Our university group studies how children aged six and up take to things they can touch and steer. For our courses we need a small fabric-covered robot on wheels that looks like a sitting-room fox, with a head, ears and muzzle soft enough to stroke. Children send it about by radio from our tablets, over hard floors, thin carpet and a wooden ramp. They also pick it up by the head, so it must bear that. If commands stop coming, it must stop.

An adult must be able to stop everything with one switch while it drives, and change the cells without tools. Cells put in the wrong way round must do no harm. It is used indoors, with an adult present.

We build the robots ourselves. Our workshop has 3D printers, a mill and lathe, a laser cutter, woodworking and sheet-metal tools, sewing machines and an electronics bench. We buy from robotics, hardware and craft suppliers, and can send out casting, moulding and coating.

| Need | Target or limit |
|---|---|
| Number | 10 a year |
| Size, to fit our shelves | 300 long, 190 wide, 380 mm high at most |
| Mass | 800 g at most |
| Supply | 6 V nominal, from cells sold in any supermarket |
| Running time | 2 h of mixed driving |
| Speed, level floor, fresh cells | 0.25 m/s at least |
| Turning | within a 450 mm circle |
| Ramp | climb 10 degrees; stop from full speed heading down it without going over |
| Distance reading | steps of 15 mm or finer |
| Handling | 20 N, as a lift by the head or a push on the switch |
| Parts and materials | 60 euros each at most |

The designer's answer:

**What the ramp and the children ask**

I size the drive at the 800 g limit. On 10 degrees the slope pulls with 0.8 × 9.81 × sin 10° = 1.36 N. The other hard cases are a sudden stop with the head pointing downhill, and a child who lifts the fox by its head. The 20 N handling load is about three times the weight I expect, so it covers a jerk.

**Two wheels and a castor**

Four driven wheels would turn on the spot, but they scrub sideways on carpet and need two more gearmotors out of 60 euros. A steered axle needs a servo and linkage. I take two driven wheels, steered by their difference in speed, and a trailing castor 140 mm behind their axis. The farthest corner is the rear hem, about 175 mm back and 79 mm out. It sweeps a circle of about 385 mm.

The wheels are bought, 65 mm in diameter, with rubber tyres. Each needs 1.36 / 2 × 0.0325 = 0.022 N m on the ramp. A plastic hobby gearmotor with 120:1 reduction stalls at 0.17 N m and can give a quarter of that, 0.043 N m, without pause. It turns at 90 rpm, so the fox runs at π × 0.065 × 1.5 = 0.31 m/s. A faster reduction of about 200 rpm would give 0.68 m/s and nearly five times the energy to lose in a stop. I stay with 120:1.

**Keeping its nose up**

The head hangs ahead of the axle, so the heavy things go behind it. Four AA cells in their holder weigh 108 g and sit 94 mm back. Alone they shift the centre of mass by 108 × 94 / 680 = 15 mm. I estimate the centre at 41 mm behind the axle and 84 mm high, to be checked on a balance.

A skid under the chin would stop it from pitching, but at the foot of the ramp skid and castor would bridge the hollow and lift the drive wheels. I let the deck run out into a lip 84 mm ahead of the axle instead. The fox balances at atan(41 / 51.5) = 38.5 degrees nose down, and the lip lands at 30. On a level floor it therefore drops back onto its castor.

Heading down the ramp only 28.5 degrees remain. Tipping then takes 0.68 × 9.81 × 0.066 × (1 − cos 28.5°) = 0.05 J, and the fox carries ½ × 0.68 × 0.31² = 0.033 J. A stop should hold. A child who pushes it over there will leave it resting on its lip; I have yet to ask the group whether that will do.

**A flat chassis**

At ten a year, and with that cost limit, I want sheet parts without tooling. A printed chassis 244 mm long would occupy a printer for hours; a laser cuts one from 3 mm clear acrylic in minutes. At the 800 g limit the castor pushes up with 2.1 N. At the motor slots, 132 mm ahead of the roller, 67 mm of deck width remains, so the stress is 2.1 × 132 / (67 × 3² / 6) = 2.8 MPa. A 20 N push on the switch, 31 mm above the sheet, gives 6.2 MPa. Even tripled at a slot's corner, that is far below the 70 or so at which acrylic breaks.

Each gearbox lies with its upper edge against the deck, so the wheel's push goes into the sheet. The wheel's middle stands 19.5 mm outside the gearbox, so the inner tab must also hold the gearbox's inner side up, with about 3 N. Two T-shaped acrylic tabs clamp it, one through a slot and one through a notch in the deck's edge, with two M3 × 30 screws and lock nuts. Wheels and encoder discs push onto the shaft's flats. The disc has 20 slots, so an optical fork gives one pulse for every 204 / 20 = 10.2 mm.

The switch must stay on the chassis when the costume comes off, and be reachable when it is on. It snaps into panels of 0.8 to 2.5 mm, which rules out the deck's acrylic. A bent bracket of 1.52 mm aluminium, clamped by the castor's screws, holds it behind the tail. It looks out through a window in the rump.

**The body that lifts off**

Under the felt stands a box, 96 × 220 × 79 mm. In 3 mm acrylic it would add about 135 g over 2 mm card and take the fox past 800 g. Card is also cheap, and laser-cut finger joints align it for gluing. Four folded card flanges in its corners sit on hook-and-loop pads. The whole fox above the deck then pulls off by hand for cells and board. The rear wall's notch is open below, so that it lifts past the switch.

Two card ribs rise through the lid and prop the head's card spine. Their feet reach back under the lid, so a lift presses on the lid from below instead of pulling the ribs out of it. The lid's glued edges carry the load on into the walls.

**Soft shapes**

The body cover is 2 mm felt, cut flat and sewn, flared toward the rump. It clears the tyres by about 5 mm. A printed head would be hard to the touch. I build it from four 10 mm foam layers round the spine, inside a felt pillow. Face, back of the head, ears and muzzle swell in two directions, which a flat pattern in one piece cannot do, so their felt is blocked over five forms. At ten a year those forms are the only tooling I want.

**Supply and leads**

AA cells give 6 V and are sold everywhere. The red lead goes through the 6 A rocker, which cuts motors and logic together. The black lead returns through a transistor that blocks the supply when the whole set of cells is reversed. With a single cell reversed, the other three would still drive current through it, and it might leak. I therefore glue a printed stop round each plus contact in the holder. A plus pole, at most 5.5 mm wide and at least 1 mm proud, reaches the contact through the stop's 6 mm slot. The flat end of a reversed cell is too wide for the slot and stays 0.6 mm away, so no current flows. One board carries the radio controller and a bought driver. Controller, transistor and fuses stand only in the wiring notes so far, not in the model. The driver limits each motor to 0.2 V / 0.27 Ω = 0.74 A, which still gives 0.118 N m. A resettable fuse in each motor's lead holds 0.3 A; the ramp asks about 0.27 A.

Motor leads rise through 10 mm deck holes and are tied down. No lead crosses a moving joint or a box flange. The cells' plug is larger than the other sockets, so it cannot go into a motor's.

**Order of building**

Tabs and gearmotors go into the deck first, while their nuts can be reached. Castor with bracket, switch, holder with its stops glued in, wheel sensors with their plugs, and board follow, then the board's plugs, ties, cells and wheels. The glued box goes on its pads and the sewn cover over it. The head is built last round its spine, because it would not pass through the cover.

**Check against the brief**

- Number: met; ten a year need no tooling but five blocking forms.
- Size: met, 259 × 166 × 333 mm.
- Mass: met by estimate, 680 g; weigh the first one.
- Supply: met, 6 V from four AA cells.
- Running time: to be tested. At about 0.45 A, cells of 2 Ah last some 4 h.
- Speed: met, 0.31 m/s before small rolling losses. At 4.8 V it falls to about 0.24 m/s.
- Turning: met, about 385 mm.
- Climb: met, 0.019 N m at 680 g and 0.022 at the 800 g limit, before rolling losses, where the fuse's 0.3 A allows 0.17 × (0.3 − 0.16) / 0.84 = 0.028 N m without pause. The tyres need a grip of about 0.28.
- Thin carpet: to be tested. Without pause the motors push with 2 × 0.028 / 0.0325 = 1.7 N; the drag must be measured against that.
- Stop heading down: to be tested; 0.033 J against 0.05 J. A full reversal adds the motors' torque: 2 × 0.118 = 0.24 N m, against 0.21 that holds the tail down there, so it can go over. The controller's program must brake to rest first and then start gently; I test that too.
- Distance: met, 10.2 mm.
- Push on the switch: met, about 88 MPa in the bracket with the push at the rocker's upper end, against a yield of about 190.
- Lift by the head: to be tested. The pads see 2 N/cm². If a child holds the fox level, the ribs see about 20 × 74 / 2 / 85 = 9 MPa at the lid. These ribs, their glue and the lid's glue are the weak spot. I must still find the card's bending strength; if 9 MPa comes near it, the ribs must be plywood.
- Soft head, tool-free cell change, single stop: met by the layout.
- Reversed cells: met. A reversed cell stays 0.6 mm off its plus contact, and one is enough to open the circuit; for a whole set the transistor backs this up.
- Steering from the tablets, stop on lost radio: to be tested with the controller's program, which isn't in the model yet.
- Cost: not costed; the parts list must be priced before release. Flat sheet, hobby gearmotors and the absence of moulds serve it.

design.py (build123d, millimetres) builds the pieces and their assembly, and ends with product, the parts list, where each made piece names the folder of its shop programs. Its other words: bodies: what moves as one, the first standing still; joins: how the copies of a body hold; joints: a tree, each at 0 in the pose drawn; holds_by: the pair that keeps a setting, or hand, or load; rolls: how it runs on the floor; cables: drawn only; order: each copy with the way it comes from, and how far; show: about six seconds of the product at work; along: threaded on before the wire is fixed; yearly: how many are made in a year; spec: the ratings, loads, sizes and flows of such a product; drives: what moves each axis. Part 1 of 2:

FILE: design.py
"""Fox robot: a felt fox on a card box, carried by a two-wheel acrylic chassis with a trailing castor.

x points to the robot's left, y to its rear, z up; the origin lies on the floor under the wheel axis.
"""

import math
from functools import cache

from build123d import *


# ---------------------------------------------------------------- wheels
TYRE_D, TYRE_W, TRACK = 65, 25, 133
TYRE_SHOULDER = 3.5
TYRE_WALL = 2.8  # the tyre is hollow
TREAD_BLOCKS, TREAD_DEPTH, TREAD_GROOVE, TREAD_GAP = 22, 0.8, 1.2, 2.2
TREAD_ROWS = [(0, 6, 0.1, 0), (6, 13, 0.5, 35), (13, 19, 0.05, -10), (19, TYRE_W, 0, 0)]  # from, to, stagger in pitches, slant
RIM_D, RIM_BORE, RIM_LIP = 52, 46, 1.4
RIM_SEAT_D, BEAD_STRETCH = 49, 1.2  # the tyre's beads are stretched onto their seat
SPOKES, SPOKE_ROOT, SPOKE_TIP, SPOKE_T = 5, 16, 5, 2.5
SPOKE_SUNK, DISH_D, DISH_DEPTH, CAP_D = 1, 17, 2, 10
RIM_STEP, STUD_R, STUD_D, DIMPLE_RS = 1.5, 6, 1.4, (12, 17)  # the moulded step in the rim, five studs round the cap, two dimples on each spoke
HUB_BOSS_D, HUB_BORE_L, HUB_RIB = 9, 8, 1.2
SHAFT_GRIP, LEAD_IN = 0.08, 0.5  # the moulded bores of wheel and disc are this tight on the TT shaft over their whole length
AXLE_Z = TYRE_D / 2
WHEEL_X = (TRACK - TYRE_W) / 2
DISC_D, DISC_T = 26, 3  # encoder disc
DISC_SLOTS, DISC_SLOT_R, DISC_SLOT = 20, 9.8, (3.6, 1.3)

# ---------------------------------------------------------------- TT gearmotor
GEAR_FRONT, GEAR_REAR, GEAR_W, GEAR_T = 11.3, 26.3, 22.5, 18.8
GEAR_HOLE_BACK, GEAR_HOLE_PITCH, GEAR_LUG = 20.5, 17.5, 14.3
COLLAR_END, COLLAR_D, COLLAR_FLATS, HOOK_BACK = 37, 22.2, 17, 33
CAN_END, CAN_D, CAN_FLATS, END_CAP_L = 46, 20.2, 15.1, 5
SHAFT_D, SHAFT_FLATS, SHAFT_OUT = 5.4, 3.7, 9  # the TT double-flat shaft
STRAP_T, STRAP_W, TAG_Y, TAG_L = 0.8, 7, 6, 3
GEAR_SEAM, GEAR_PINS, CAP_NOTCH = 0.2, ((8.3, 8.3), (-24.3, 9.2)), (3, 2)  # the joint and pin holes of the two shells, and the end cap's crimp notches
MOTOR_RPM, MOTOR_RATED, MOTOR_STALL = 90, 0.078, 0.17  # at the output shaft on 6 V, in N m; without pause it gives a quarter of the stall torque
VOLTS, IDLE_AMPS, STALL_AMPS, SENSE_VOLTS, SENSE_OHMS = 6, 0.16, 1, 0.2, 0.27  # the driver chops a motor's current at 0.74 A
MOTOR_PEAK = round(MOTOR_STALL * (SENSE_VOLTS / SENSE_OHMS - IDLE_AMPS) / (STALL_AMPS - IDLE_AMPS), 3)
SUPPRESSOR, SUPPRESSOR_LEG = (4, 2.5), 0.5  # disc capacitor across the tags

# ---------------------------------------------------------------- deck
ACRYLIC, DECK_W = 3, 100
DECK_Z = AXLE_Z + GEAR_W / 2
DECK_TOP = DECK_Z + ACRYLIC
LIP_Y, LIP_KNEE, WING_TIP = -84, (50, -75), (76, -47)
TAIL_Y, TAIL_CORNER_Y = 160, 157
LIP_SLOT_Y, LIP_SLOT_L, SLOT_W = -69.5, 66, 4
WING_SLOT = ((40, -67), (66, -52))
LIP_HOLES, LIP_HOLE_D = [(49, -69), (55, -65.5), (61, -62), (55, -52), (26, -62.5)], 3
PORT_Y, PORT_D = -52, 20
WINDOW, WINDOW_PITCH, FRONT_WINDOWS, REAR_WINDOWS = (5, 9), 8, (34, -31), (41, 94)  # spare openings
SPARE_HOLES = [(42, -20), (44, 124), (22, 114), (0, 140), (44, 46)]
CROSS_LONG, CROSS_SHORT = (7, 21), (14.4, 6.6)  # opening for disc and sensor fork
LEAD_HOLE, LEAD_HOLE_D = (38.5, 72), 10  # it passes a two-way JST PH plug
TIE_Y, SUPPLY_TIE_Y, TIE_SPAN, TIE_SLOT, TIE, TIE_HEAD = 60, 112, 5, (2.5, 3.5), (1, 2.5), (5, 4.7, 3.6)  # cable ties over the leads of motors and supply
M3_CLEAR, M3_LOOSE, M3_FLATS, NUT_H, LOCK_NUT_H, WASHER = 3.4, 3.6, 5.5, 2.4, 4, (7, 0.5)  # ISO 273, ISO 10511 and ISO 10644
STANDOFF_SCREW, HOLDER_SCREW, SUNK_HEAD_D = 8, 10, 5.5  # ISO 10644 and ISO 7046
TAB_W, TAB_L, TAB_HEAD, CUT_PLAY = 12, 28, (17, 4), 0.4
NUT_WINDOWS = [(10, 8), (5.5, 17)]  # the upper gearbox nut's way in, and the sweep of its spanner
GEAR_X = DECK_W / 2 - ACRYLIC - GEAR_T
HUB_BOSS_OUT = WHEEL_X - (GEAR_X + GEAR_T + SHAFT_OUT - HUB_BORE_L)
DISC_X = GEAR_X - SHAFT_OUT + DISC_T / 2
TAPE_W, TAPE_T, TAPE_OVER, TAPE_UNDER = 27, 0.15, 10, 21

# ---------------------------------------------------------------- castor, supply and electronics
CASTOR_Y, CASTOR_PLATE, CASTOR_HOLES, CASTOR_SHEET = 140, (38, 32), (30, 24), 1
CASTOR_SPACER, CASTOR_TRAIL, CASTOR_RACE_D, CASTOR_RACE_H = 10, 13, 22, 4
ROLLER_D, ROLLER_W, ROLLER_AXLE, KING_PIN = 25, 13, 4, 5
BRACKET_T, BRACKET_W, BRACKET_BEND_R, BRACKET_R, BRACKET_TOP = 1.52, 26, 2, 4, 83  # the switch's bracket lies on the castor's plate
CASTOR_H = DECK_Z - CASTOR_SPACER - BRACKET_T
HOLDER, HOLDER_Y, HOLDER_WALL, HOLDER_SCREW_X = (62, 58, 16), 94, 1.5, 7.5
HOLDER_FLOOR, CONTACT_T, CELL_SHIFT = 2, 0.4, 1.95
CELL_D, CELL_L, CELL_BAY, CELL_PITCH = 14.3, 50.3, 14.6, 15  # IEC LR6 (AA)
CELL_STOP_D, CELL_STOP_T, CELL_STOP_SLOT = 12, 0.6, 6  # it stands this far proud of the plus contact, and only a plus pole passes its slot
SWITCH_Y, SWITCH_Z, SWITCH_WINDOW = 163.5, 68, (32, 30)  # it looks out of the rump, through box and felt
SWITCH_L, SWITCH_W, SWITCH_RIM, SWITCH_DEPTH, SWITCH_TILT = 21, 15, 2, 12.5, 10
SWITCH_CUT_L, SWITCH_CUT_W, SWITCH_PANEL_MIN, SWITCH_PANEL_MAX = 19.2, 13, 0.8, 2.5  # the 21 x 15 rocker's cut-out
SWITCH_OPENING = (SWITCH_CUT_W, SWITCH_CUT_L + CUT_PLAY / 2)
SWITCH_TABS, SWITCH_TAB_W, SWITCH_TAB_L = [(0, 0), (7, 0)], 4.8, 7.5
SENSOR_PCB, SENSOR_AHEAD, SENSOR_SCREW_Y, SENSOR_SPACER = (14, 32), 12, -17, 5
FORK, FORK_GAP, SENSOR_SOCKET_Y = (13.6, 6, 11), 5, -24
PCB_T, BOARD, BOARD_Y, BOARD_HOLES, BOARD_SPACER = 1.6, (62, 60), 31, (22, 46), 12
BOARD_Z, BOARD_R = DECK_TOP + BOARD_SPACER, 3
# The cells' plug is the only JST XH, and is too large for the JST PH sockets of motors and sensors.
JST = {"XH": (2.5, 2.5, 5.8, 7, 1), "PH": (2, 1.95, 4.5, 6, 0.75)}  # pitch, length past the end pins, width, height, hole in the board
JST_OFFSET, JST_WALL, JST_FLOOR, PLUG_PROUD, PLUG_TIGHT = -0.5, 0.6, 1.5, 2.5, 0.04
SUPPLY, TWO_WAY, THREE_WAY = ("XH", 2), ("PH", 2), ("PH", 3)
SOCKETS = {"J1": (SUPPLY, 26, 2, 90), "J2": (TWO_WAY, 26, 21, 90), "J3": (TWO_WAY, -26, 21, 270), "J4": (THREE_WAY, 21, -26, 0), "J5": (THREE_WAY, -21, -26, 0)}  # kind, x, y, turn on the board
DRIVER, DRIVER_AT, DRIVER_CHIP = (20.3, 12.7), (1.5, 9.5), (4.4, 5, 1.1)  # the DRV8833 carrier
DRIVER_PINS, HEADER_PITCH, HEADER_HOLE, HEADER_TAIL = 8, 2.54, 1, 3  # its two rows of 0.1 inch pins stand four pitches apart
WIRE_D = 1.3  # 24 AWG

# ---------------------------------------------------------------- card box and neck
CARD, BOX_W, BOX_FRONT, FINGER = 2, 96, -60, 20
BOX_L, BOX_TOP, LID_TAB, LID_TAB_PITCH = 220, 126, 30, 70
SIDE_WINDOW, SIDE_WINDOW_AT, SIDE_WINDOW_R = (110, 36), (20, 92), 8  # it lightens the box over the wheels
BOX_Y, BOX_H = BOX_FRONT + BOX_L / 2, BOX_TOP - DECK_TOP
FLANGE, FLANGE_CLIP, FLANGE_FLAP, FLANGE_R = 26, 10, 18, 2  # a shelf in each corner, glued to both walls by its flaps
PAD, PAD_T, PAD_INSET, BOX_SLACK = 16, 1.5, 4, 4  # the box finds its seat from this far aside
NECK_W, NECK_TAB, NECK_DEPTH, RIB_X = 56, 24, 16, 20
RIB_FOOT_Y, RIB_FOOT_H, RIB_KNEE = 45, 16, 175  # the ribs' feet reach back under the lid
HEAD_BOARD, HEAD_BOARD_Z, RIB_TOP = (116, 86), 205, 230
FOAM, FACE_FOAM = 10, (114, 166, 256, 30)  # width, lower edge, upper edge, corner
NAPE_FOAMS = [(142, 149, 259, 24), (130, 160, 251, 38), (108, 176, 238, 28)]
NAPE_OPENINGS = [2 * RIB_X + CARD + 1, 70]  # their widths in the inner and the middle layer

# ---------------------------------------------------------------- felt
# Body cover and bandana are cut flat, draped, and sewn with lapped seams. A pattern is its corners; a fold is (from, to, angle, inner radius).
FELT, PATCH, RIBBON, GINGHAM = 2, 1, 0.5, 1
STITCH, STITCH_PITCH, ALLOWANCE, SNIP, HEM_R = (2.4, 0.6, 0.2), 3.2, 6, 1.5, FELT
HEAD_Y, CHIN_Z, CROWN_Z, CROWN_FALL = -42, 145, 268, 5
FLANK_X, FLANK_BASE, FLANK_STITCHES = 55, (0, 100), ((62, 59), (170, 44.5))  # in its pattern x runs to the rear and y is the height
FLANK = [(-58, 67), (13, 71), (25, 65), (48, 59), (92, 38), (162, 28.5), (175, 44), (170, 133.5), (-55, 133.5)]
FLANK_FOLDS = [((-65, 123.5), (180, 123.5), -70, 5), ((172, 112), (-70, 58), 27, 22), ((185, 98), (15, 56), -11, 36), ((190, 34.5), (48, 53.5), -180, HEM_R)]  # shoulder, flare, skirt, hem
BACK_FRONT, BACK_RISE, BACK_BASE = (-55, 131), 1.7, (0, 100)  # the back arches toward the rump
BACK, BACK_FOLDS = [(54, 0), (55, 225)], [((10, 240), (37, -10), -11, 32), ((32, 240), (45.5, -10), -9, 35)]
NECK_OPENINGS = [(NECK_W + 3, 10.5, 15.5), (2 * RIB_X + 6, 12, 32)]  # width, from, to
RUMP, RUMP_LEAN, REAR_BASE = (168, 128), 3.5, (0, 100)
REAR_HEM, REAR_HEM_FOLD = [(58, 32), (71, 47.5)], ((72, 42.5), (-72, 42.5), -180, HEM_R)
REAR_SEAMS = [((74.5, 52.5), (63.5, 91), 93), ((62, 94), (54.5, 114), 93), ((32, 133.7), (10, 137.9), 87)]  # where its allowances lie inside flank and back, and their angles
REAR_SHOULDER, REAR_CROWN = [(54.5, 117), (54, 122), (45, 126), (44, 129), (35, 132.5)], (8, 137.5)
CHEST_HEM, CHEST_LEAN, CHEST_BASE = (-66, 61), 4.5, (0, 30)
CHEST, CHEST_CORNER, CHEST_HEM_FOLD = [(26, -14), (48, 1), (69, 3), (71, 70), (48, 63)], ((56, 80), (56, -20), -90, 8), ((48.5, -4), (-48.5, -4), -180, HEM_R)
BANDANA_BASE, BANDANA_STITCHES = (-30, 21), ((-29, 22.5), (66, 74))  # it lies in the chest's coordinates
BANDANA = [(-32, 17), (51, 62), (67, 74), (76, 84), (71, 95), (67, 93), (-65, 92), (-74, 97), (-80, 87), (-57, 77)]
BANDANA_PLEATS = [((-45, 27), (40, 43), 20, 12), ((-55, 40), (48, 51), -24, 8), ((-58, 54), (48, 54), 36, 3), ((-58, 62), (51, 59.5), -58, 4), ((-58, 68), (51, 94), 36, 2.5), ((-58, 72.5), (38, 95.5), -36, 2.5)]
BANDANA_WRAPS = [((59, 105), (59, 62), -88, 8), ((-58.5, 75), (-58.5, 105), -92, 4)]
BAND_X, BAND_FRONT_Y, BAND_REAR_Y, BAND_Z, BAND_R = 59.5, -48, -18, 134, 22  # round the nape, its ends lapped inside the bandana's

# A padded panel rises from its rim, which lies in its seam's plane, to a flat land. Rims and lands are those of the inner face.
# The stuffed panels of head, ears and muzzle are stretched over the shape of their stuffing, and whip-stitched edge to edge
RING_STEP, FILL_GAP = 5, 0.1  # degrees round the shoulder from one contour to the next
HEAD_RIM = [(0, 142), (35, 142), (58, 145), (72, 149), (78, 159), (75, 182), (73, 210), (74, 234), (78, 246), (81, 254), (77, 259), (66, 260), (40, 262.5), (14, 265), (0, 265.5)]
FACE_RISE, FACE_LEAN, CORNER_THIN = 11, 4, 0.35
NAPE_RISE, NAPE_THIN, NAPE_LAND, NAPE_LAND_Z = 36, 0.6, (80, 36), 208
MUZZLE = [(0, 159), (20, 160), (36, 163), (42, 174), (36, 190), (21, 202), (0, 206)]
MUZZLE_Z, MUZZLE_BORDER, MUZZLE_RISE, MUZZLE_FELT, MUZZLE_FOOT = 180, 5, 7, 1.5, 2
NOSE, NOSE_Z = (33, 15), 176
EYE, EYE_X, EYE_Z = (14, 29), 49, 207
EAR_RIM = [(40, -26), (70, -20), (77, -2), (77, 15), (72, 35), (65, 53), (58, 64), (49, 68), (39, 65), (26, 53), (15, 34), (6, 14), (3.5, -4), (12, -21)]
EAR_LAND = [(40, -14), (59, -11), (64, 0), (64, 15), (61, 31), (55, 46), (48, 52), (38, 44), (28, 29), (20, 14), (16, 0), (21, -11)]
EAR_RISE, EAR_LEAN, EAR_SUNK = 11, 3, 0.5  # both plies swell alike
INNER_EAR = [(15, 0), (64, 0), (62, 27), (49, 54), (27, 28)]  # base corners, outer side, tip, inner side
INNER_EAR_BORDER, RIBBON_PITCH, RIBBON_GROOVE = 3, 1.5, (0.5, 0.1)

UP = (Align.CENTER, Align.CENTER, Align.MIN)
DOWN = (Align.CENTER, Align.CENTER, Align.MAX)
SIDES = (1, -1)


def both(*points):
    """Each point and its twin on the robot's right."""
    return [(side * x, y) for x, y in points for side in SIDES]


def corners(size, y=0):
    return both((size[0] / 2, y - size[1] / 2), (size[0] / 2, y + size[1] / 2))


def slope(degrees):
    return math.tan(math.radians(degrees))


def symmetric(half):
    """The corners of the left half, and back along the right."""
    return [*half, *[(-x, y) for x, y in half[::-1]]]


# ================================================================ folded sheet: a flat pattern on z = 0, and its folds
def paired(*folds):
    """Each fold and its twin on the robot's right."""
    return [*folds, *[((-end[0], end[1]), (-start[0], start[1]), angle, radius) for start, end, angle, radius in folds]]


def fold_width(angle, radius, thickness):
    """The width of pattern that a fold takes up; the middle layer keeps its length."""
    return math.radians(abs(angle)) * (radius + thickness / 2)


def fold_frame(fold, thickness):
    """x runs along the fold's near border, y across the fold."""
    start, end, angle, radius = fold
    return Plane(start, x_dir=Vector(end) - Vector(start), z_dir=(0, 0, 1)).location * Location((0, -fold_width(angle, radius, thickness) / 2))


def fold_line(fold, thickness, share):
    """The line of the pattern that lies this share of the way across the fold."""
    start, end, angle, radius = fold
    across = share * fold_width(angle, radius, thickness)
    return fold_frame(fold, thickness) * Edge.make_line((0, across), (math.dist(start, end), across))


def fold_turn(fold, thickness, share):
    """The move that takes that line to its folded place."""
    *_, angle, radius = fold
    frame, axis = fold_frame(fold, thickness), thickness + radius if angle > 0 else -radius
    return frame * Location((0, 0, axis), (share * angle, 0, 0)) * Location((0, -share * fold_width(angle, radius, thickness), -axis)) * frame.inverse()


def stitching(seam):
    """The places of the stitches along a line."""
    count = round(seam.length / STITCH_PITCH)
    return [Plane(seam @ (k / count), x_dir=seam % (k / count), z_dir=(0, 0, 1)).location for k in range(count + 1)]


def folded(pattern, thickness, base, folds, seam=None):
    """The flat at the base point stays; what lies left of a fold's line turns up by its angle. Stitches follow the seam's line."""
    with BuildSketch(mode=Mode.PRIVATE) as flats:
        add(pattern)
        for fold in folds:
            near, far = fold_line(fold, thickness, 0), fold_line(fold, thickness, 1)
            Polygon(near @ 0, near @ 1, far @ 1, far @ 0, align=None, mode=Mode.SUBTRACT)
    placed = [(min(flats.faces(), key=lambda flat: flat.distance_to(base)), Location())]
    with BuildPart() as sheet:
        for flat, place in placed:
            extrude(place * flat, amount=thickness, dir=place.z_axis.direction)
            for fold in [fold for fold in folds if flat.distance_to(fold_line(fold, thickness, 0)) < 0.001]:
                steps = 3 + round(abs(fold[2]) / 20)
                cuts = [Face.extrude((pattern & fold_line(fold, thickness, k / steps)).edge(), (0, 0, thickness)) for k in range(steps + 1)]
                loft([place * fold_turn(fold, thickness, k / steps) * cut for k, cut in enumerate(cuts)])
                placed.append((min(flats.faces(), key=lambda flat: flat.distance_to(fold_line(fold, thickness, 1))), place * fold_turn(fold, thickness, 1)))
        if seam:
            stitches = [(stitch.position, stitch) for stitch in stitching(Edge.make_line(*seam))]
            with Locations(*[place * stitch for flat, place in placed for at, stitch in stitches if flat.is_inside(at) and flat.outer_wire().distance_to(at) > STITCH[0] / 2]), Locations((0, 0, thickness)):
                Box(*STITCH, align=DOWN, mode=Mode.SUBTRACT)
    return sheet.part


def outline_of(points):
    with BuildSketch(mode=Mode.PRIVATE) as pattern:
        Polygon(*points, align=None)
    return pattern.sketch


# ================================================================ wheels
def shaft_section(play=0.0):
    """The TT output shaft: 5.4 round with two flats 3.7 apart."""
    with BuildSketch(mode=Mode.PRIVATE) as section:
        Circle((SHAFT_D + play) / 2)
        Rectangle(SHAFT_FLATS + play, SHAFT_D + 1, mode=Mode.INTERSECT)
    return section.sketch


def shaft_bore(depth):
    """The room of the TT shaft, whose end lies on z = 0: tight on its flats and its round, with a lead-in at the mouth."""
    with BuildPart(mode=Mode.PRIVATE) as bore:
        extrude(shaft_section(-SHAFT_GRIP), amount=depth - LEAD_IN)
        loft([Location((0, 0, depth - LEAD_IN)) * shaft_section(-SHAFT_GRIP).face(), Location((0, 0, depth)) * shaft_section(LEAD_IN).face()])
    return bore.part


def make_wheel_hub():
    bore, seat, lip, face = RIM_BORE / 2, RIM_SEAT_D / 2, RIM_D / 2, TYRE_W - SPOKE_SUNK
    with BuildPart() as hub:
        with BuildSketch(Plane.XZ):
            Polygon((bore, 0), (lip, 0), (lip, RIM_LIP), (seat, RIM_LIP), (seat, TYRE_W - RIM_LIP), (lip, TYRE_W - RIM_LIP), (lip, TYRE_W), (bore + RIM_STEP, TYRE_W), (bore + RIM_STEP, face), (bore, face), align=None)
        revolve()
        with BuildSketch(Plane.XY.offset(face)) as star:
            with PolarLocations(0, SPOKES):
                Polygon((5, -SPOKE_ROOT / 2), (bore + 0.5, -SPOKE_TIP / 2), (bore + 0.5, SPOKE_TIP / 2), (5, SPOKE_ROOT / 2), align=None)
            Circle(DISH_D / 2)
            fillet([v for v in star.vertices() if math.hypot(v.X, v.Y) < bore / 1.5], 3)
        extrude(amount=-SPOKE_T)
        with Locations((0, 0, face - SPOKE_T)):
            Cylinder(DISH_D / 2 + 1, DISH_DEPTH, align=DOWN)
        with Locations((0, 0, -HUB_BOSS_OUT)):
            Cylinder(HUB_BOSS_D / 2, HUB_BOSS_OUT + face - SPOKE_T - DISH_DEPTH, align=UP)
        with BuildSketch(Plane.XZ, mode=Mode.PRIVATE) as rib:
            Polygon((3.5, 3), (bore + 0.5, 14), (bore + 0.5, face - 1), (3.5, face - 1), align=None)
        blade = extrude(rib.sketch, amount=HUB_RIB / 2, both=True, mode=Mode.PRIVATE)
        with PolarLocations(0, SPOKES):
            add(blade)
        with Locations((0, 0, face)):
            Cone(DISH_D / 2 - 1.5, DISH_D / 2, DISH_DEPTH, align=DOWN, mode=Mode.SUBTRACT)
            Cylinder(CAP_D / 2, DISH_DEPTH + 1, align=DOWN)
        fillet([e for e in hub.edges().filter_by(GeomType.CIRCLE) if abs(e.radius - CAP_D / 2) < 0.01 and abs(e.center().Z - face) < 0.01], 1)
        with Locations((0, 0, face - DISH_DEPTH)), PolarLocations(STUD_R, SPOKES, 180 / SPOKES):
            Cylinder(STUD_D / 2, DISH_DEPTH / 2, align=UP)
        for radius in DIMPLE_RS:
            with Locations((0, 0, face)), PolarLocations(radius, SPOKES):
                Cylinder(STUD_D / 2, SPOKE_T / 5, align=DOWN, mode=Mode.SUBTRACT)
        with Locations(Location((0, 0, HUB_BORE_L - HUB_BOSS_OUT), (180, 0, 0))):
            add(shaft_bore(HUB_BORE_L), mode=Mode.SUBTRACT)
    return hub.part


def tyre_outline():
    """Half section of the tyre before it is hollowed; the rim's lips lie sunk in its walls."""
    seat, lip = (RIM_SEAT_D - BEAD_STRETCH) / 2, RIM_D / 2
    with BuildSketch(Plane.XZ, mode=Mode.PRIVATE) as outline:
        Polygon((lip, 0), (AXLE_Z, 0), (AXLE_Z, TYRE_W), (lip, TYRE_W), (lip, TYRE_W - RIM_LIP), (seat, TYRE_W - RIM_LIP), (seat, RIM_LIP), (lip, RIM_LIP), align=None)
        fillet(outline.vertices().group_by(Axis.X)[-1], TYRE_SHOULDER)
    return outline.sketch


def tyre_hollow():
    with BuildSketch(Plane.XZ, mode=Mode.PRIVATE) as hollow:
        with Locations((AXLE_Z - TYRE_WALL, TYRE_W / 2)):
            RectangleRounded(10, TYRE_W - 2 * TYRE_WALL - 1, 2, align=(Align.MAX, Align.CENTER))
    return hollow.sketch


def make_tyre():
    root, pitch = AXLE_Z - TREAD_DEPTH, 360 / TREAD_BLOCKS
    with BuildPart() as tyre:
        revolve(tyre_outline())
        with BuildSketch(Plane.XZ):
            with Locations(*[(AXLE_Z, row[0]) for row in TREAD_ROWS[1:]]):
                Rectangle(2 * TREAD_DEPTH, TREAD_GROOVE)
        revolve(mode=Mode.SUBTRACT)
        for start, end, stagger, slant in TREAD_ROWS:
            length = (end - start) / math.cos(math.radians(slant))
            with PolarLocations(root + TREAD_DEPTH + 0.1, TREAD_BLOCKS, stagger * pitch):
                with Locations(Location((0, 0, (start + end) / 2), (slant, 0, 0))):
                    Box(2 * TREAD_DEPTH, TREAD_GAP, length, mode=Mode.SUBTRACT)
        revolve(tyre_hollow(), mode=Mode.SUBTRACT)
    return tyre.part


def make_encoder_disc():
    """Flush with the shaft's end, it runs in the middle of the sensor's fork."""
    with BuildPart() as disc:
        with BuildSketch():
            Circle(DISC_D / 2)
            with PolarLocations(DISC_SLOT_R, DISC_SLOTS):
                Rectangle(*DISC_SLOT, mode=Mode.SUBTRACT)
        extrude(amount=DISC_T / 2, both=True)
        with Locations((0, 0, -DISC_T / 2)):
            add(shaft_bore(DISC_T), mode=Mode.SUBTRACT)
    return disc.part


# ================================================================ gearmotor: the shaft is z, the wheel at +z, the motor at -x
def along_motor(back):
    return Plane((-back, 0, GEAR_T / 2), x_dir=(0, 1, 0), z_dir=(-1, 0, 0))


def flatted(diameter, flats):
    with BuildSketch(mode=Mode.PRIVATE) as section:
        Circle(diameter / 2)
        Rectangle(diameter + 1, flats, mode=Mode.INTERSECT)
    return section.sketch


def make_gearbox():
    with BuildPart() as box:
        with Locations(((GEAR_FRONT - GEAR_REAR) / 2, 0)):
            Box(GEAR_FRONT + GEAR_REAR, GEAR_W, GEAR_T, align=UP)
        fillet(box.edges().filter_by(Axis.Z).group_by(Axis.X)[-1], 5)
        with BuildSketch(Plane.XY.offset(GEAR_T / 2)):  # the joint of the two shells
            shell = add(box.faces().sort_by(Axis.Z)[0])
            offset(shell, -GEAR_SEAM, mode=Mode.SUBTRACT)
        extrude(amount=GEAR_SEAM / 2, both=True, mode=Mode.SUBTRACT)
        with Locations(*[(x, side * y, GEAR_T) for x, y in GEAR_PINS for side in SIDES]):
            Hole(0.9, depth=2)
        with BuildSketch(along_motor(GEAR_REAR)):
            add(flatted(COLLAR_D, COLLAR_FLATS))
            add(flatted(CAN_D, CAN_FLATS), mode=Mode.SUBTRACT)
        extrude(amount=COLLAR_END - GEAR_REAR)
        with Locations(*[(-HOOK_BACK, 0, (GEAR_T + side * (COLLAR_FLATS + 1.4)) / 2) for side in SIDES]):
            Box(2, 3, 1.4)  # hooks for the strap
        with BuildSketch(Plane.XY.offset(GEAR_T / 2)):
            with Locations((GEAR_LUG - 2, 0)):
                SlotCenterToCenter(4, 5.4)  # front lug
        extrude(amount=1.5, both=True)
        with Locations((-11, 0)):
            Cylinder(2, 2, align=DOWN)  # locating peg
        with Locations((GEAR_LUG, 0), *[(-GEAR_HOLE_BACK, side * GEAR_HOLE_PITCH / 2) for side in SIDES]):
            Cylinder(1.5, GEAR_T, align=UP, mode=Mode.SUBTRACT)
        Cylinder(SHAFT_D / 2 + 0.1, GEAR_T, align=UP, mode=Mode.SUBTRACT)
        with Locations((0, 0, GEAR_T / 2)):
            Cylinder(8.2, 4.2, mode=Mode.SUBTRACT)  # room of the last gear
    return box.part


def make_motor():
    with BuildPart() as can:
        with BuildSketch(along_motor(GEAR_REAR)):
            add(flatted(CAN_D, CAN_FLATS))
        extrude(amount=CAN_END - GEAR_REAR)
    return can.part


def make_motor_end_cap():
    with BuildPart() as cap:
        with BuildSketch(along_motor(CAN_END)):
            add(flatted(CAN_D, CAN_FLATS))
        extrude(amount=END_CAP_L)
        with Locations(along_motor(CAN_END + END_CAP_L / 2)), Locations(*both((CAN_D / 2, 0))):
            Box(CAP_NOTCH[1], CAP_NOTCH[0], END_CAP_L, mode=Mode.SUBTRACT)
        with BuildSketch(along_motor(CAN_END + END_CAP_L)):
            Circle(3)  # rear bearing
        extrude(amount=1)
        with BuildSketch(along_motor(CAN_END + END_CAP_L)):
            with Locations(*both((TAG_Y, 0))):
                Rectangle(0.5, 2.2)  # solder tags
        extrude(amount=TAG_L)
    return cap.part


def make_motor_strap():
    end = CAN_END + END_CAP_L + 1
    with BuildPart() as strap:
        with BuildSketch(Plane.XZ):
            with Locations((0, GEAR_T / 2)):
                RectangleRounded(2 * (end + STRAP_T), COLLAR_FLATS + 2 * STRAP_T, 1 + STRAP_T)
                RectangleRounded(2 * end, COLLAR_FLATS, 1, mode=Mode.SUBTRACT)
        extrude(amount=STRAP_W / 2, both=True)
        split(bisect_by=along_motor(HOOK_BACK - 3))
        with Locations((-HOOK_BACK, 0, GEAR_T / 2)):
            Box(2.2, 3.2, 2 * GEAR_T, mode=Mode.SUBTRACT)
    return strap.part


def make_motor_shaft():
    with BuildPart() as shaft:
        with BuildSketch(Plane.XY.offset(-SHAFT_OUT)):
            add(shaft_section())
        extrude(amount=GEAR_T + 2 * SHAFT_OUT)
        with Locations((0, 0, GEAR_T / 2)):
            Cylinder(SHAFT_D / 2, GEAR_T)
            Cylinder(8, 4)  # last gear
    return shaft.part


def make_suppressor():
    """Its legs reach the ends of the motor's tags."""
    diameter, thickness = SUPPRESSOR
    with BuildPart() as capacitor:
        with BuildSketch(along_motor(CAN_END + END_CAP_L + TAG_L)):
            Circle(diameter / 2)
        extrude(amount=thickness)
        fillet(capacitor.edges().filter_by(GeomType.CIRCLE), 0.8)
        with BuildSketch(along_motor(CAN_END + END_CAP_L + TAG_L)):
            Rectangle(2 * TAG_Y + SUPPRESSOR_LEG, SUPPRESSOR_LEG)
        extrude(amount=SUPPRESSOR_LEG)
    return capacitor.part


# ================================================================ chassis
def deck_outline():
    half, (knee_x, knee_y), (tip_x, tip_y) = DECK_W / 2, LIP_KNEE, WING_TIP
    with BuildSketch(mode=Mode.PRIVATE) as outline:
        with BuildLine():
            lip = ThreePointArc((-knee_x, knee_y), (0, LIP_Y), LIP_KNEE)
            for side, end in ((1, 1), (-1, 0)):
                TangentArc(lip @ end, (side * tip_x, tip_y), tangent=(lip % end) * side)
                Polyline((side * tip_x, tip_y), (side * half, tip_y), (side * half, TAIL_CORNER_Y))
            ThreePointArc((-half, TAIL_CORNER_Y), (0, TAIL_Y), (half, TAIL_CORNER_Y))
        make_face()
        fillet([v for v in outline.vertices() if abs(v.Y - tip_y) < 0.01], 1.5)
        fillet([v for v in outline.vertices() if abs(v.Y - TAIL_CORNER_Y) < 0.01], 8)
    return outline.sketch


TAB_XS = (GEAR_X - ACRYLIC / 2, GEAR_X + GEAR_T + ACRYLIC / 2)
CASTOR_SCREWS = corners(CASTOR_HOLES, CASTOR_Y)
BOARD_SCREWS = corners(BOARD_HOLES, BOARD_Y)
HOLDER_SCREWS = both((HOLDER_SCREW_X, HOLDER_Y))
SENSOR_SCREWS = both((DISC_X, SENSOR_SCREW_Y))
TIES = [*both((LEAD_HOLE[0], TIE_Y)), (LEAD_HOLE[0], SUPPLY_TIE_Y)]


def make_deck():
    with BuildPart() as deck:
        with BuildSketch():
            add(deck_outline())
            with Locations((0, LIP_SLOT_Y)):
                SlotOverall(LIP_SLOT_L, SLOT_W, mode=Mode.SUBTRACT)
            for inner, outer in zip(both(WING_SLOT[0]), both(WING_SLOT[1])):
                SlotCenterPoint((Vector(inner) + Vector(outer)) / 2, outer, SLOT_W, mode=Mode.SUBTRACT)
            with Locations(*both(*LIP_HOLES, *SPARE_HOLES)):
                Circle(LIP_HOLE_D / 2, mode=Mode.SUBTRACT)
            with Locations((0, PORT_Y)):
                Circle(PORT_D / 2, mode=Mode.SUBTRACT)
            with Locations(*both(FRONT_WINDOWS)), GridLocations(WINDOW_PITCH, 0, 3, 1):
                RectangleRounded(*WINDOW, 1, mode=Mode.SUBTRACT)
            with Locations(*both(REAR_WINDOWS)), GridLocations(0, WINDOW_PITCH, 1, 3):
                RectangleRounded(*WINDOW, 1, rotation=90, mode=Mode.SUBTRACT)
            with Locations(*both((DISC_X, 0))):
                Rectangle(CROSS_LONG[0], CROSS_LONG[1] - 4, mode=Mode.SUBTRACT)
                Rectangle(*CROSS_SHORT, mode=Mode.SUBTRACT)
            with Locations(*both(*[(x, GEAR_HOLE_BACK) for x in TAB_XS])):
                Rectangle(ACRYLIC + CUT_PLAY, TAB_W + CUT_PLAY, mode=Mode.SUBTRACT)
            for window in NUT_WINDOWS:
                with Locations(*both((GEAR_X - ACRYLIC - window[0] / 2, GEAR_HOLE_BACK))):
                    RectangleRounded(*window, 1, mode=Mode.SUBTRACT)
            with Locations(*TIES), GridLocations(TIE_SPAN + TIE_SLOT[0], 0, 2, 1):
                Rectangle(*TIE_SLOT, mode=Mode.SUBTRACT)
            with Locations(*both(LEAD_HOLE)):
                Circle(LEAD_HOLE_D / 2, mode=Mode.SUBTRACT)
            with Locations(*CASTOR_SCREWS, *BOARD_SCREWS, *HOLDER_SCREWS, *SENSOR_SCREWS):
                Circle(M3_CLEAR / 2, mode=Mode.SUBTRACT)
        extrude(amount=ACRYLIC)
    return deck.part


def make_cable_tie():
    """It is drawn round the deck's web and the two leads on it; the deck's underside is z = 0."""
    (thickness, width), height = TIE, ACRYLIC + WIRE_D
    with BuildPart() as tie:
        with BuildSketch(Plane.XZ):
            with Locations((0, height / 2)):
                RectangleRounded(TIE_SPAN + 2 * thickness, height + 2 * thickness, thickness)
                Rectangle(TIE_SPAN, height, mode=Mode.SUBTRACT)
        extrude(amount=width / 2, both=True)
        with Locations(((TIE_SPAN + thickness) / 2, 0, height)):
            Box(*TIE_HEAD, align=UP)
    return tie.part


def make_motor_tab():
    """It hangs from the deck by its head, whose underside is y = 0."""
    with BuildPart() as tab:
        with BuildSketch() as outline:
            Rectangle(TAB_W, TAB_L, align=(Align.CENTER, Align.MAX))
            Rectangle(*TAB_HEAD, align=(Align.CENTER, Align.MIN))
            fillet(outline.vertices().group_by(Axis.Y)[0] + outline.vertices().group_by(Axis.Y)[-1], 2)
            with Locations((0, AXLE_Z - DECK_TOP)), GridLocations(0, GEAR_HOLE_PITCH, 1, 2):
                Circle(M3_LOOSE / 2, mode=Mode.SUBTRACT)
        extrude(amount=ACRYLIC)
    return tab.part


def make_lip_tape():
    """A strip folded round the middle of the lip."""
    with BuildPart() as tape:
        with Locations((0, LIP_Y - TAPE_T, -TAPE_T)):
            Box(TAPE_W, TAPE_OVER, ACRYLIC + 2 * TAPE_T, align=(Align.CENTER, Align.MIN, Align.MIN))
            Box(TAPE_W, TAPE_UNDER, TAPE_T, align=(Align.CENTER, Align.MIN, Align.MIN))
        extrude(deck_outline(), amount=ACRYLIC, dir=(0, 0, 1), mode=Mode.SUBTRACT)
    return tape.part


# ================================================================ castor: the plate's top is z = 0, the roller trails at +y
FORK_TOP = -CASTOR_SHEET - CASTOR_RACE_H
ROLLER_AT = (0, CASTOR_TRAIL, ROLLER_D / 2 - CASTOR_H)


def make_castor_plate():
    with BuildPart() as plate:
        with BuildSketch():
            RectangleRounded(*CASTOR_PLATE, 4)
            with Locations(*corners(CASTOR_HOLES)):
                Circle(M3_CLEAR / 2, mode=Mode.SUBTRACT)
        extrude(amount=-CASTOR_SHEET)
        with Locations((0, 0, -CASTOR_SHEET)):
            Cone(CASTOR_RACE_D / 2 - 1, CASTOR_RACE_D / 2 + 1, CASTOR_RACE_H / 2 - 0.1, align=DOWN)  # upper ball race
        Cylinder(KING_PIN / 2, CASTOR_SHEET - FORK_TOP + 0.1, align=DOWN)
        with Locations((0, 0, FORK_TOP - CASTOR_SHEET - 0.1)):
            Cone(KING_PIN / 2, KING_PIN / 2 + 1.5, 1, align=DOWN)  # riveted end of the king pin
    return plate.part


def make_castor_fork():
    inside = ROLLER_W + 1
    with BuildPart() as fork:
        with BuildSketch(Plane.YZ):
            with BuildLine():
                Polyline((-9, FORK_TOP), (-9, FORK_TOP - 4), (CASTOR_TRAIL - 2, ROLLER_AT[2] - 5), (CASTOR_TRAIL + 5, ROLLER_AT[2] - 4), (CASTOR_TRAIL + 4, ROLLER_AT[2] + 4), (9, FORK_TOP), close=True)
            make_face()
            fillet(vertices().sort_by(Axis.Y)[:3], 3)
        extrude(amount=inside / 2 + CASTOR_SHEET, both=True)
        with Locations((0, 0, FORK_TOP - CASTOR_SHEET)):
            Box(inside, 4 * CASTOR_TRAIL, CASTOR_H, align=DOWN, mode=Mode.SUBTRACT)
        with Locations((0, 0, FORK_TOP)):
            Cone(CASTOR_RACE_D / 2, CASTOR_RACE_D / 2 - 1, CASTOR_RACE_H / 2, align=UP)  # lower ball race
            Cylinder(KING_PIN / 2 + 0.1, 2 * CASTOR_RACE_H, mode=Mode.SUBTRACT)
        with Locations(Location(ROLLER_AT, (0, 90, 0))):
            Cylinder(ROLLER_AXLE / 2, inside + 2 * CASTOR_SHEET)
            with Locations((0, 0, inside / 2 + CASTOR_SHEET + 0.5), (0, 0, -inside / 2 - CASTOR_SHEET - 0.5)):
                Cylinder(ROLLER_AXLE / 2 + 1, 1)  # rivet heads
    return fork.part


def make_castor_roller():
    with BuildPart() as roller:
        Cylinder(ROLLER_D / 2, ROLLER_W)
        fillet(roller.edges().filter_by(GeomType.CIRCLE), 2.5)
        Cylinder(ROLLER_AXLE, ROLLER_W + 0.6)
        Hole(ROLLER_AXLE / 2 + 0.1)
    return roller.part


# ================================================================ supply and electronics
CELLS = [((1.5 - k) * CELL_PITCH, 1 if k % 2 else -1) for k in range(4)]  # x, and the way that the plus pole points along y
CELL_Z = HOLDER_FLOOR + CELL_D / 2


def make_battery_tray():
    width, length, height = HOLDER
    with BuildPart() as tray:
        Box(width, length, height, align=UP)
        fillet(tray.edges().filter_by(Axis.Z), 1)
        with Locations(*[(x, 0, HOLDER_FLOOR + CELL_BAY / 2) for x, _ in CELLS]):
            Cylinder(CELL_BAY / 2, length - 2 * HOLDER_WALL, rotation=(90, 0, 0), mode=Mode.SUBTRACT)
            Box(CELL_D - 1, length - 2 * HOLDER_WALL, height, align=UP, mode=Mode.SUBTRACT)  # the ribs clip over the cells
        with Locations((0, 0, CELL_Z + 3.5)):
            Box(width - CELL_D, length - 2 * HOLDER_WALL, height, align=UP, mode=Mode.SUBTRACT)
        with Locations((0, 0, CELL_Z - 2)):
            Box(width, length / 2, height, align=UP, mode=Mode.SUBTRACT)  # room for fingers
        with Locations(*[(x, 0, HOLDER_FLOOR) for x, _ in HOLDER_SCREWS]):
            CounterSinkHole(1.6, SUNK_HEAD_D / 2, counter_sink_angle=90)
            Cylinder(SUNK_HEAD_D / 2, 2, align=UP, mode=Mode.SUBTRACT)
    return tray.part


def make_battery_contacts():
    """A stud at each plus pole and a conical spring at each minus pole."""
    wall = HOLDER[1] / 2 - HOLDER_WALL
    spring = wall - CONTACT_T + CELL_SHIFT - CELL_L / 2 + 0.2
    with BuildPart() as contacts:
        for x, way in CELLS:
            with Locations(Plane((x, way * wall, CELL_Z), z_dir=(0, -way, 0))):
                Cylinder(4, CONTACT_T, align=UP)
            with Locations(Plane((x, -way * wall, CELL_Z), z_dir=(0, way, 0))):
                Cone(4, 2.5, CONTACT_T + spring, align=UP)
                Cone(3.5, 2, CONTACT_T + spring, align=UP, mode=Mode.SUBTRACT)
    return contacts.part


def make_cell_stop():
    """It is glued to the holder's wall, on z = 0, round a plus contact; its slot is open above, where the cell comes in."""
    with BuildPart() as stop:
        with BuildSketch():
            Circle(CELL_STOP_D / 2)
            with Locations((0, CELL_STOP_D / 2)):
                SlotCenterToCenter(CELL_STOP_D, CELL_STOP_SLOT, rotation=90, mode=Mode.SUBTRACT)
        extrude(amount=CONTACT_T + CELL_STOP_T)
        Cylinder(4.2, CONTACT_T, align=UP, mode=Mode.SUBTRACT)  # room for the contact
    return stop.part


def make_cell():
    with BuildPart() as cell:
        Cylinder(CELL_D / 2, CELL_L - 1.2, align=UP)
        chamfer(cell.edges().filter_by(GeomType.CIRCLE), 0.4)
        Cylinder(2.55, CELL_L, align=UP)
    return cell.part


def make_switch_housing():
    with BuildPart() as housing:
        with Locations((0, 0, SWITCH_RIM / 2)):
            Box(SWITCH_L, SWITCH_W, SWITCH_RIM)
        fillet(housing.edges().filter_by(Axis.Z), 1)
        chamfer(housing.faces().sort_by(Axis.Z)[-1].edges(), 0.5)
        with Locations((0, 0, -SWITCH_DEPTH / 2)):
            Box(SWITCH_CUT_L - 0.3, SWITCH_CUT_W - 0.3, SWITCH_DEPTH)
        with BuildSketch(Plane.XZ):  # snap wedges at both ends; their slopes take every panel thickness
            end = SWITCH_CUT_L / 2 - 0.2
            Polygon((end, -SWITCH_PANEL_MIN), (end + 0.75, -SWITCH_PANEL_MAX - 0.4), (end, -SWITCH_DEPTH * 0.65), align=None)
            mirror(about=Plane.YZ)
        extrude(amount=SWITCH_CUT_W * 0.22, both=True)
        with Locations((0, 0, -2.5 - SWITCH_L / 10)):  # well for the rocker
            Box(SWITCH_CUT_L - 2.3, SWITCH_CUT_W - 1.7, SWITCH_L, align=(Align.CENTER, Align.CENTER, Align.MIN), mode=Mode.SUBTRACT)
        with Locations(Location((0, 0, SWITCH_RIM / 2), (90, 0, 0))):
            Cylinder(0.65, SWITCH_CUT_W - 0.8, mode=Mode.SUBTRACT)  # the rocker's pivots snap in here
        with Locations(*[(x, y, -SWITCH_DEPTH - SWITCH_TAB_L / 2) for x, y in SWITCH_TABS]):
            Box(0.8, SWITCH_TAB_W, SWITCH_TAB_L)
        with Locations(*[Location((x, y, -SWITCH_DEPTH - SWITCH_TAB_L * 0.6), (0, 90, 0)) for x, y in SWITCH_TABS]):
            Cylinder(SWITCH_TAB_W / 7, 2, mode=Mode.SUBTRACT)
    return housing.part


def make_switch_rocker():
    r, slope = SWITCH_CUT_L / 2 - 1.3, math.tan(math.radians(SWITCH_TILT))
    top = SWITCH_RIM / 2 + 0.3  # height of the V's bottom above the pivot
    with BuildPart() as level:
        with BuildSketch(Plane.XZ):
            Circle(r)
            Polygon((0, top), (r, top + r * slope), (r, -2), (-r, -2), (-r, top + r * slope), align=None, mode=Mode.INTERSECT)
        extrude(amount=SWITCH_CUT_W / 2 - 1, both=True)
        with Locations(Location((0, 0, 0), (90, 0, 0))):
            Cylinder(0.6, SWITCH_CUT_W - 0.9)
        with BuildSketch(Plane(Location((0.55 * r, 0, top + 0.55 * r * slope), (0, -SWITCH_TILT, 0)))):
            Rectangle(r * 0.4, 0.6)  # I: on
        extrude(amount=-0.2, mode=Mode.SUBTRACT)
        with BuildSketch(Plane(Location((-0.55 * r, 0, top + 0.55 * r * slope), (0, SWITCH_TILT, 0)))):
            Circle(r * 0.2)  # O: off
            Circle(r * 0.2 - 0.5, mode=Mode.SUBTRACT)
        extrude(amount=-0.2, mode=Mode.SUBTRACT)
    with BuildPart() as rocker:
        with Locations(Location((0, 0, SWITCH_RIM / 2), (0, -SWITCH_TILT, 0))):
            add(level.part)
    return rocker.part


def make_switch_bracket():
    """Its foot lies between the castor's plate and the standoffs; its leg rises behind the deck's tail."""
    reach = SWITCH_Y - CASTOR_Y
    with BuildPart() as bracket:
        with BuildSketch(Plane.YZ):
            with BuildLine():
                FilletPolyline((0, 0), (reach, 0), (reach, BRACKET_TOP - CASTOR_H), radius=BRACKET_BEND_R + BRACKET_T)
                offset(amount=BRACKET_T, side=Side.LEFT)
            make_face()
        extrude(amount=BRACKET_W / 2, both=True)
        fillet(bracket.edges().filter_by(Axis.Y).group_by(Axis.Z)[-1], BRACKET_R)
        with BuildSketch():
            RectangleRounded(*CASTOR_PLATE, BRACKET_R)
        extrude(amount=BRACKET_T)
        with Locations(*corners(CASTOR_HOLES)):
            Hole(M3_CLEAR / 2)
        with Locations((0, reach, SWITCH_Z - CASTOR_H)):
            Box(SWITCH_OPENING[0], 4 * BRACKET_T, SWITCH_OPENING[1], mode=Mode.SUBTRACT)
    return bracket.part


def jst_pins(kind):
    series, ways = kind
    return [((k - (ways - 1) / 2) * JST[series][0], 0) for k in range(ways)]


def jst_size(kind):
    """Length, width and height of the header."""
    pitch, end, width, height, _ = JST[kind[0]]
    return (kind[1] - 1) * pitch + 2 * end, width, height


def make_socket(kind, pin_l=3.2):
    """JST upright header; the pins stand on the x axis."""
    length, width, height = jst_size(kind)
    with BuildPart() as socket:
        with Locations((0, JST_OFFSET)):
            Box(length, width, height, align=UP)
        with Locations((0, JST_OFFSET, JST_FLOOR)):
            Box(length - 2 * JST_WALL, width - 2 * JST_WALL, height, align=UP, mode=Mode.SUBTRACT)
        with Locations((0, JST_OFFSET + width / 2, 2 * JST_FLOOR)):
            Box(1.4, 3 * JST_WALL, height, align=UP, mode=Mode.SUBTRACT)  # key way
        with Locations(*jst_pins(kind)):
            Cylinder(JST[kind[0]][-1] / 2 - 0.1, pin_l, align=DOWN)
    return socket.part


def make_plug(kind):
    """JST crimp housing, in its header's coordinates."""
    length, width, height = jst_size(kind)
    with BuildPart() as plug:
        with Locations((0, JST_OFFSET, height + PLUG_PROUD)):
            Box(length - 2 * JST_WALL, width - 2 * JST_WALL + PLUG_TIGHT, height - JST_FLOOR + PLUG_PROUD, align=DOWN)
            Box(length, width - JST_WALL, 0.8, align=DOWN)  # grip
        with Locations((0, JST_OFFSET + width / 2 - JST_WALL, height)):
            Box(1.2, 2 * JST_WALL, height - 2 * JST_FLOOR - 0.2, align=DOWN)  # key
    return plug.part


def make_wheel_sensor():
    """Slotted optical sensor on a small board, whose underside is z = 0; the fork hangs over the disc."""
    with BuildPart() as sensor:
        with Locations((0, -SENSOR_AHEAD)):
            Box(*SENSOR_PCB, PCB_T, align=UP)
        Box(*FORK, align=DOWN)
        with Locations((0, 0, -3)):
            Box(FORK_GAP, FORK[1], FORK[2], align=DOWN, mode=Mode.SUBTRACT)
        with Locations((0, -5, PCB_T)):
            Box(5, 4, 1.5, align=UP)  # comparator
        with Locations((0, SENSOR_SOCKET_Y, PCB_T)):
            add(make_socket(THREE_WAY, PCB_T))
        with Locations((0, SENSOR_SCREW_Y)):
            Hole(1.6)
    return sensor.part


def driver_pins():
    return GridLocations(HEADER_PITCH, 4 * HEADER_PITCH, DRIVER_PINS, 2)


def make_motor_driver():
    """A small board on two pin strips, whose undersides are z = 0."""
    with BuildPart() as driver:
        with GridLocations(0, DRIVER[1] - HEADER_PITCH, 1, 2):
            Box(DRIVER[0], HEADER_PITCH, HEADER_PITCH, align=UP)
        with Locations((0, 0, HEADER_PITCH)):
            Box(*DRIVER, PCB_T, align=UP)
        with Locations((0, 0, HEADER_PITCH + PCB_T)):
            Box(*DRIVER_CHIP, align=UP)
        with Locations((0, 0, -HEADER_TAIL)), driver_pins():
            Cylinder(HEADER_HOLE / 2 - 0.1, 3 * HEADER_TAIL, align=UP)
    return driver.part


def socket_place(reference):
    _, x, y, turn = SOCKETS[reference]
    return Location((x, y, 0), turn)

def make_controller_board():
    with BuildPart() as board:
        with BuildSketch():
            RectangleRounded(*BOARD, BOARD_R)
            with Locations(*corners(BOARD_HOLES)):
                Circle(1.6, mode=Mode.SUBTRACT)
            for reference, (kind, *_) in SOCKETS.items():
                with Locations(socket_place(reference)), Locations(*jst_pins(kind)):
                    Circle(JST[kind[0]][-1] / 2, mode=Mode.SUBTRACT)
            with Locations(DRIVER_AT), driver_pins():
                Circle(HEADER_HOLE / 2, mode=Mode.SUBTRACT)
        extrude(amount=PCB_T)
    return board.part


# ================================================================ standard parts, M3
def cross_recess(top):
    with BuildPart(mode=Mode.PRIVATE) as recess:
        with Locations((0, 0, top)):
            Box(3, 0.7, 1.3, align=DOWN)
            Box(0.7, 3, 1.3, align=DOWN)
    return recess.part


@cache
def make_pan_screw(length):
    with BuildPart() as screw:
        Cylinder(2.8, 2.4, align=UP)
        fillet(screw.edges().sort_by(Axis.Z)[-1], 1.3)
        Cylinder(1.5, length, align=DOWN)
        chamfer(screw.edges().sort_by(Axis.Z)[0], 0.35)
        add(cross_recess(2.4), mode=Mode.SUBTRACT)
    return screw.part


def make_standoff_screw():
    """A pan head screw whose washer is captive under its head; the washer bears on z = 0."""
    with BuildPart() as screw:
        Cylinder(WASHER[0] / 2, WASHER[1], align=UP)
        with Locations((0, 0, WASHER[1])):
            add(make_pan_screw(STANDOFF_SCREW))
    return screw.part


def make_holder_screw():
    with BuildPart() as screw:
        Cone(1.5, SUNK_HEAD_D / 2, SUNK_HEAD_D / 2 - 1.5, align=DOWN)
        Cylinder(1.5, HOLDER_SCREW, align=DOWN)
        add(cross_recess(0), mode=Mode.SUBTRACT)
    return screw.part


@cache
def make_hexagon(length):
    """A nut's body or a standoff, 5.5 across flats, with turned ends."""
    with BuildPart() as hexagon:
        Cylinder(0.59 * M3_FLATS, length, align=UP)
        chamfer(hexagon.edges().filter_by(GeomType.CIRCLE), 0.08 * M3_FLATS)
        with BuildSketch():
            RegularPolygon(M3_FLATS / 2, 6, major_radius=False, rotation=30)
        extrude(amount=length, mode=Mode.INTERSECT)
        Cylinder(1.5, length, align=UP, mode=Mode.SUBTRACT)
    return hexagon.part


@cache
def make_lock_nut():
    with BuildPart() as nut:
        add(make_hexagon(NUT_H))
        with Locations((0, 0, NUT_H)):
            Cone(2.6, 2.2, LOCK_NUT_H - NUT_H, align=UP)  # collar round the nylon ring
        Cylinder(1.5, LOCK_NUT_H, align=UP, mode=Mode.SUBTRACT)
    return nut.part


def make_sensor_spacer():
    with BuildPart() as spacer:
        Cylinder(3, SENSOR_SPACER, align=UP)
        Hole(1.6)
    return spacer.part


def make_pad():
    with BuildPart() as pad:
        Box(PAD, PAD, PAD_T, align=UP)
    return pad.part


# ================================================================ card box: walls are drawn upright, their lower edge on y = 0
def corner_notches(length, fingers):
    """Notches in both upright edges of a wall, at the given fingers counted from below."""
    with BuildSketch(mode=Mode.PRIVATE) as notches:
        with Locations(*both(*[(length / 2, (k + 0.5) * FINGER) for k in fingers])):
            Rectangle(2 * CARD, FINGER + CUT_PLAY / 2)
    return notches.sketch


def make_box_end():
    with BuildPart() as wall:
        with BuildSketch():
            Rectangle(BOX_W, BOX_H, align=(Align.CENTER, Align.MIN))
            add(corner_notches(BOX_W, (1, 3)), mode=Mode.SUBTRACT)
            with Locations((0, BOX_H)):
                Rectangle(LID_TAB + CUT_PLAY, 2 * CARD, mode=Mode.SUBTRACT)
        extrude(amount=CARD)
    return wall.part


def make_box_rear():
    """Its notch is open below, so that the box lifts past the switch."""
    with BuildPart() as wall:
        add(make_box_end())
        with BuildSketch():
            RectangleRounded(BRACKET_W + 2 * BOX_SLACK, 2 * (BRACKET_TOP - DECK_TOP), BRACKET_R)
        extrude(amount=CARD, mode=Mode.SUBTRACT)
    return wall.part


def make_box_side():
    with BuildPart() as wall:
        with BuildSketch():
            Rectangle(BOX_L, BOX_H, align=(Align.CENTER, Align.MIN))
            add(corner_notches(BOX_L, (0, 2)), mode=Mode.SUBTRACT)
            with Locations((0, BOX_H)), GridLocations(LID_TAB_PITCH, 0, 3, 1):
                Rectangle(LID_TAB + CUT_PLAY, 2 * CARD, mode=Mode.SUBTRACT)
            with Locations((GEAR_HOLE_BACK - BOX_Y, 0)):  # a flared notch leads the box down over the motor tab's head
                half, high = TAB_HEAD[0] / 2 + CUT_PLAY, TAB_HEAD[1] + 1
                Polygon(*symmetric([(half + BOX_SLACK, 0), (half, high)]), align=None, mode=Mode.SUBTRACT)
            with Locations((SIDE_WINDOW_AT[0] - BOX_Y, SIDE_WINDOW_AT[1] - DECK_TOP)):
                RectangleRounded(*SIDE_WINDOW, SIDE_WINDOW_R, mode=Mode.SUBTRACT)
        extrude(amount=CARD)
    return wall.part


def make_box_lid():
    with BuildPart() as lid:
        with BuildSketch():
            Rectangle(BOX_W - 2 * CARD, BOX_L - 2 * CARD)
            Rectangle(LID_TAB, BOX_L)
            with GridLocations(0, LID_TAB_PITCH, 1, 3):
                Rectangle(BOX_W, LID_TAB)
            with Locations((0, HEAD_Y - BOX_Y)):
                Rectangle(NECK_TAB + CUT_PLAY, CARD + CUT_PLAY, mode=Mode.SUBTRACT)
            with Locations(*both((RIB_X, HEAD_Y + (CARD + NECK_DEPTH) / 2 - BOX_Y))):
                Rectangle(CARD + CUT_PLAY, NECK_DEPTH + CUT_PLAY, mode=Mode.SUBTRACT)
        extrude(amount=CARD)
    return lid.part


FLANGE_ROOT = FLANGE_R + CARD
FLANGE_CREASE = FLANGE_ROOT - fold_width(90, FLANGE_R, CARD) / 2
FLANGE_BASE, FLANGE_FOLDS = (FLANGE / 2, FLANGE / 2), [((FLANGE + 1, FLANGE_CREASE), (FLANGE_ROOT + 0.5, FLANGE_CREASE), 90, FLANGE_R), ((FLANGE_CREASE, FLANGE_ROOT + 0.5), (FLANGE_CREASE, FLANGE + 1), 90, FLANGE_R)]


def flange_pattern():
    half = [(FLANGE_ROOT + 1, FLANGE_ROOT + 0.5), (FLANGE_ROOT + 1, -FLANGE_FLAP), (FLANGE, -FLANGE_FLAP), (FLANGE, FLANGE - FLANGE_CLIP)]
    return outline_of([*half, *[(y, x) for x, y in half[::-1]]])


@cache
def make_box_flange():
    """It stands on a pad in the box's corner, which is its origin; the pad's pull goes into both walls as shear."""
    return folded(flange_pattern(), CARD, FLANGE_BASE, FLANGE_FOLDS)


def make_head_board():
    """The head's spine, in its seam's plane; y is the height above the floor."""
    with BuildPart() as board:
        with BuildSketch():
            with Locations((0, HEAD_BOARD_Z)):
                RectangleRounded(*HEAD_BOARD, 20)
            with Locations((0, BOX_TOP)):
                Rectangle(NECK_W, HEAD_BOARD_Z - BOX_TOP, align=(Align.CENTER, Align.MIN))
                Rectangle(NECK_TAB, 6 * CARD)
        extrude(amount=CARD)
    return board.part


def make_neck_rib():
    """It rises through the lid and props the head board from behind. Its foot lies under the lid, so that the fox can be lifted by its head; x is the robot's y."""
    front, rear, under = HEAD_Y + CARD / 2, HEAD_Y + CARD / 2 + NECK_DEPTH, BOX_TOP - CARD
    with BuildPart() as rib:
        with BuildSketch():
            Polygon((front, under), (rear, under), (rear, RIB_KNEE), (front + NECK_DEPTH / 3, RIB_TOP), (front, RIB_TOP), align=None)
            Polygon((BOX_FRONT + CARD, under), (BOX_FRONT + CARD, under - RIB_FOOT_H), (0, under - RIB_FOOT_H), (RIB_FOOT_Y, under - RIB_FOOT_H / 3), (RIB_FOOT_Y, under), align=None)
        extrude(amount=CARD)
    return rib.part


# ================================================================ body cover and bandana: the outside of each pattern is its top face
@cache
def make_left_flank():
    """Its shoulder rolls in under the back's edge, and rests on the box."""
    return folded(outline_of(FLANK), FELT, FLANK_BASE, FLANK_FOLDS, FLANK_STITCHES)


def make_right_flank():
    return other_hand(make_left_flank())


def back_pattern():
    with BuildSketch(mode=Mode.PRIVATE) as pattern:
        Polygon(*symmetric(BACK), align=None)
        for width, start, end in NECK_OPENINGS:
            with Locations((0, (start + end) / 2)):
                RectangleRounded(width, end - start, 1, mode=Mode.SUBTRACT)
    return pattern.sketch


def make_back_panel():
    return folded(back_pattern(), FELT, BACK_BASE, paired(*BACK_FOLDS))


def allowance(start, end, angle):
    """The corners and the fold of a seam allowance that turns in between two snips, its outside on the line from start to end."""
    start, end, width = Vector(start), Vector(end), fold_width(angle, FELT, FELT)
    along = (end - start).normalized()
    root, crease, tip = [along.cross(Vector(0, 0, 1)) * (reach - 2 * FELT) for reach in (-0.5, width / 2, width + ALLOWANCE)]
    points = [(p.X, p.Y) for p in (start + root - along * SNIP, start + root, start + tip, end + tip, end + root, end + root + along * SNIP, end + crease + along * SNIP / 3, start + crease - along * SNIP / 3)]
    return points[:6], (*points[6:], -angle, FELT)


REAR_FOLDS = [*paired(*[allowance(*seam)[1] for seam in REAR_SEAMS]), REAR_HEM_FOLD]


def rear_pattern():
    skirt, side, top = [allowance(*seam)[0] for seam in REAR_SEAMS]
    with BuildSketch(mode=Mode.PRIVATE) as pattern:
        Polygon(*symmetric([*REAR_HEM, *skirt, *side, *REAR_SHOULDER, *top, REAR_CROWN]), align=None)
        with Locations((0, SWITCH_Z)):
            RectangleRounded(*SWITCH_WINDOW, ALLOWANCE, mode=Mode.SUBTRACT)
    return pattern.sketch


def make_rear_panel():
    return folded(rear_pattern(), FELT, REAR_BASE, REAR_FOLDS)


CHEST_FOLDS = [*paired(CHEST_CORNER), CHEST_HEM_FOLD]


def make_chest():
    """It wraps round the box's corners and laps over the flanks."""
    return folded(outline_of(symmetric(CHEST)), FELT, CHEST_BASE, CHEST_FOLDS)
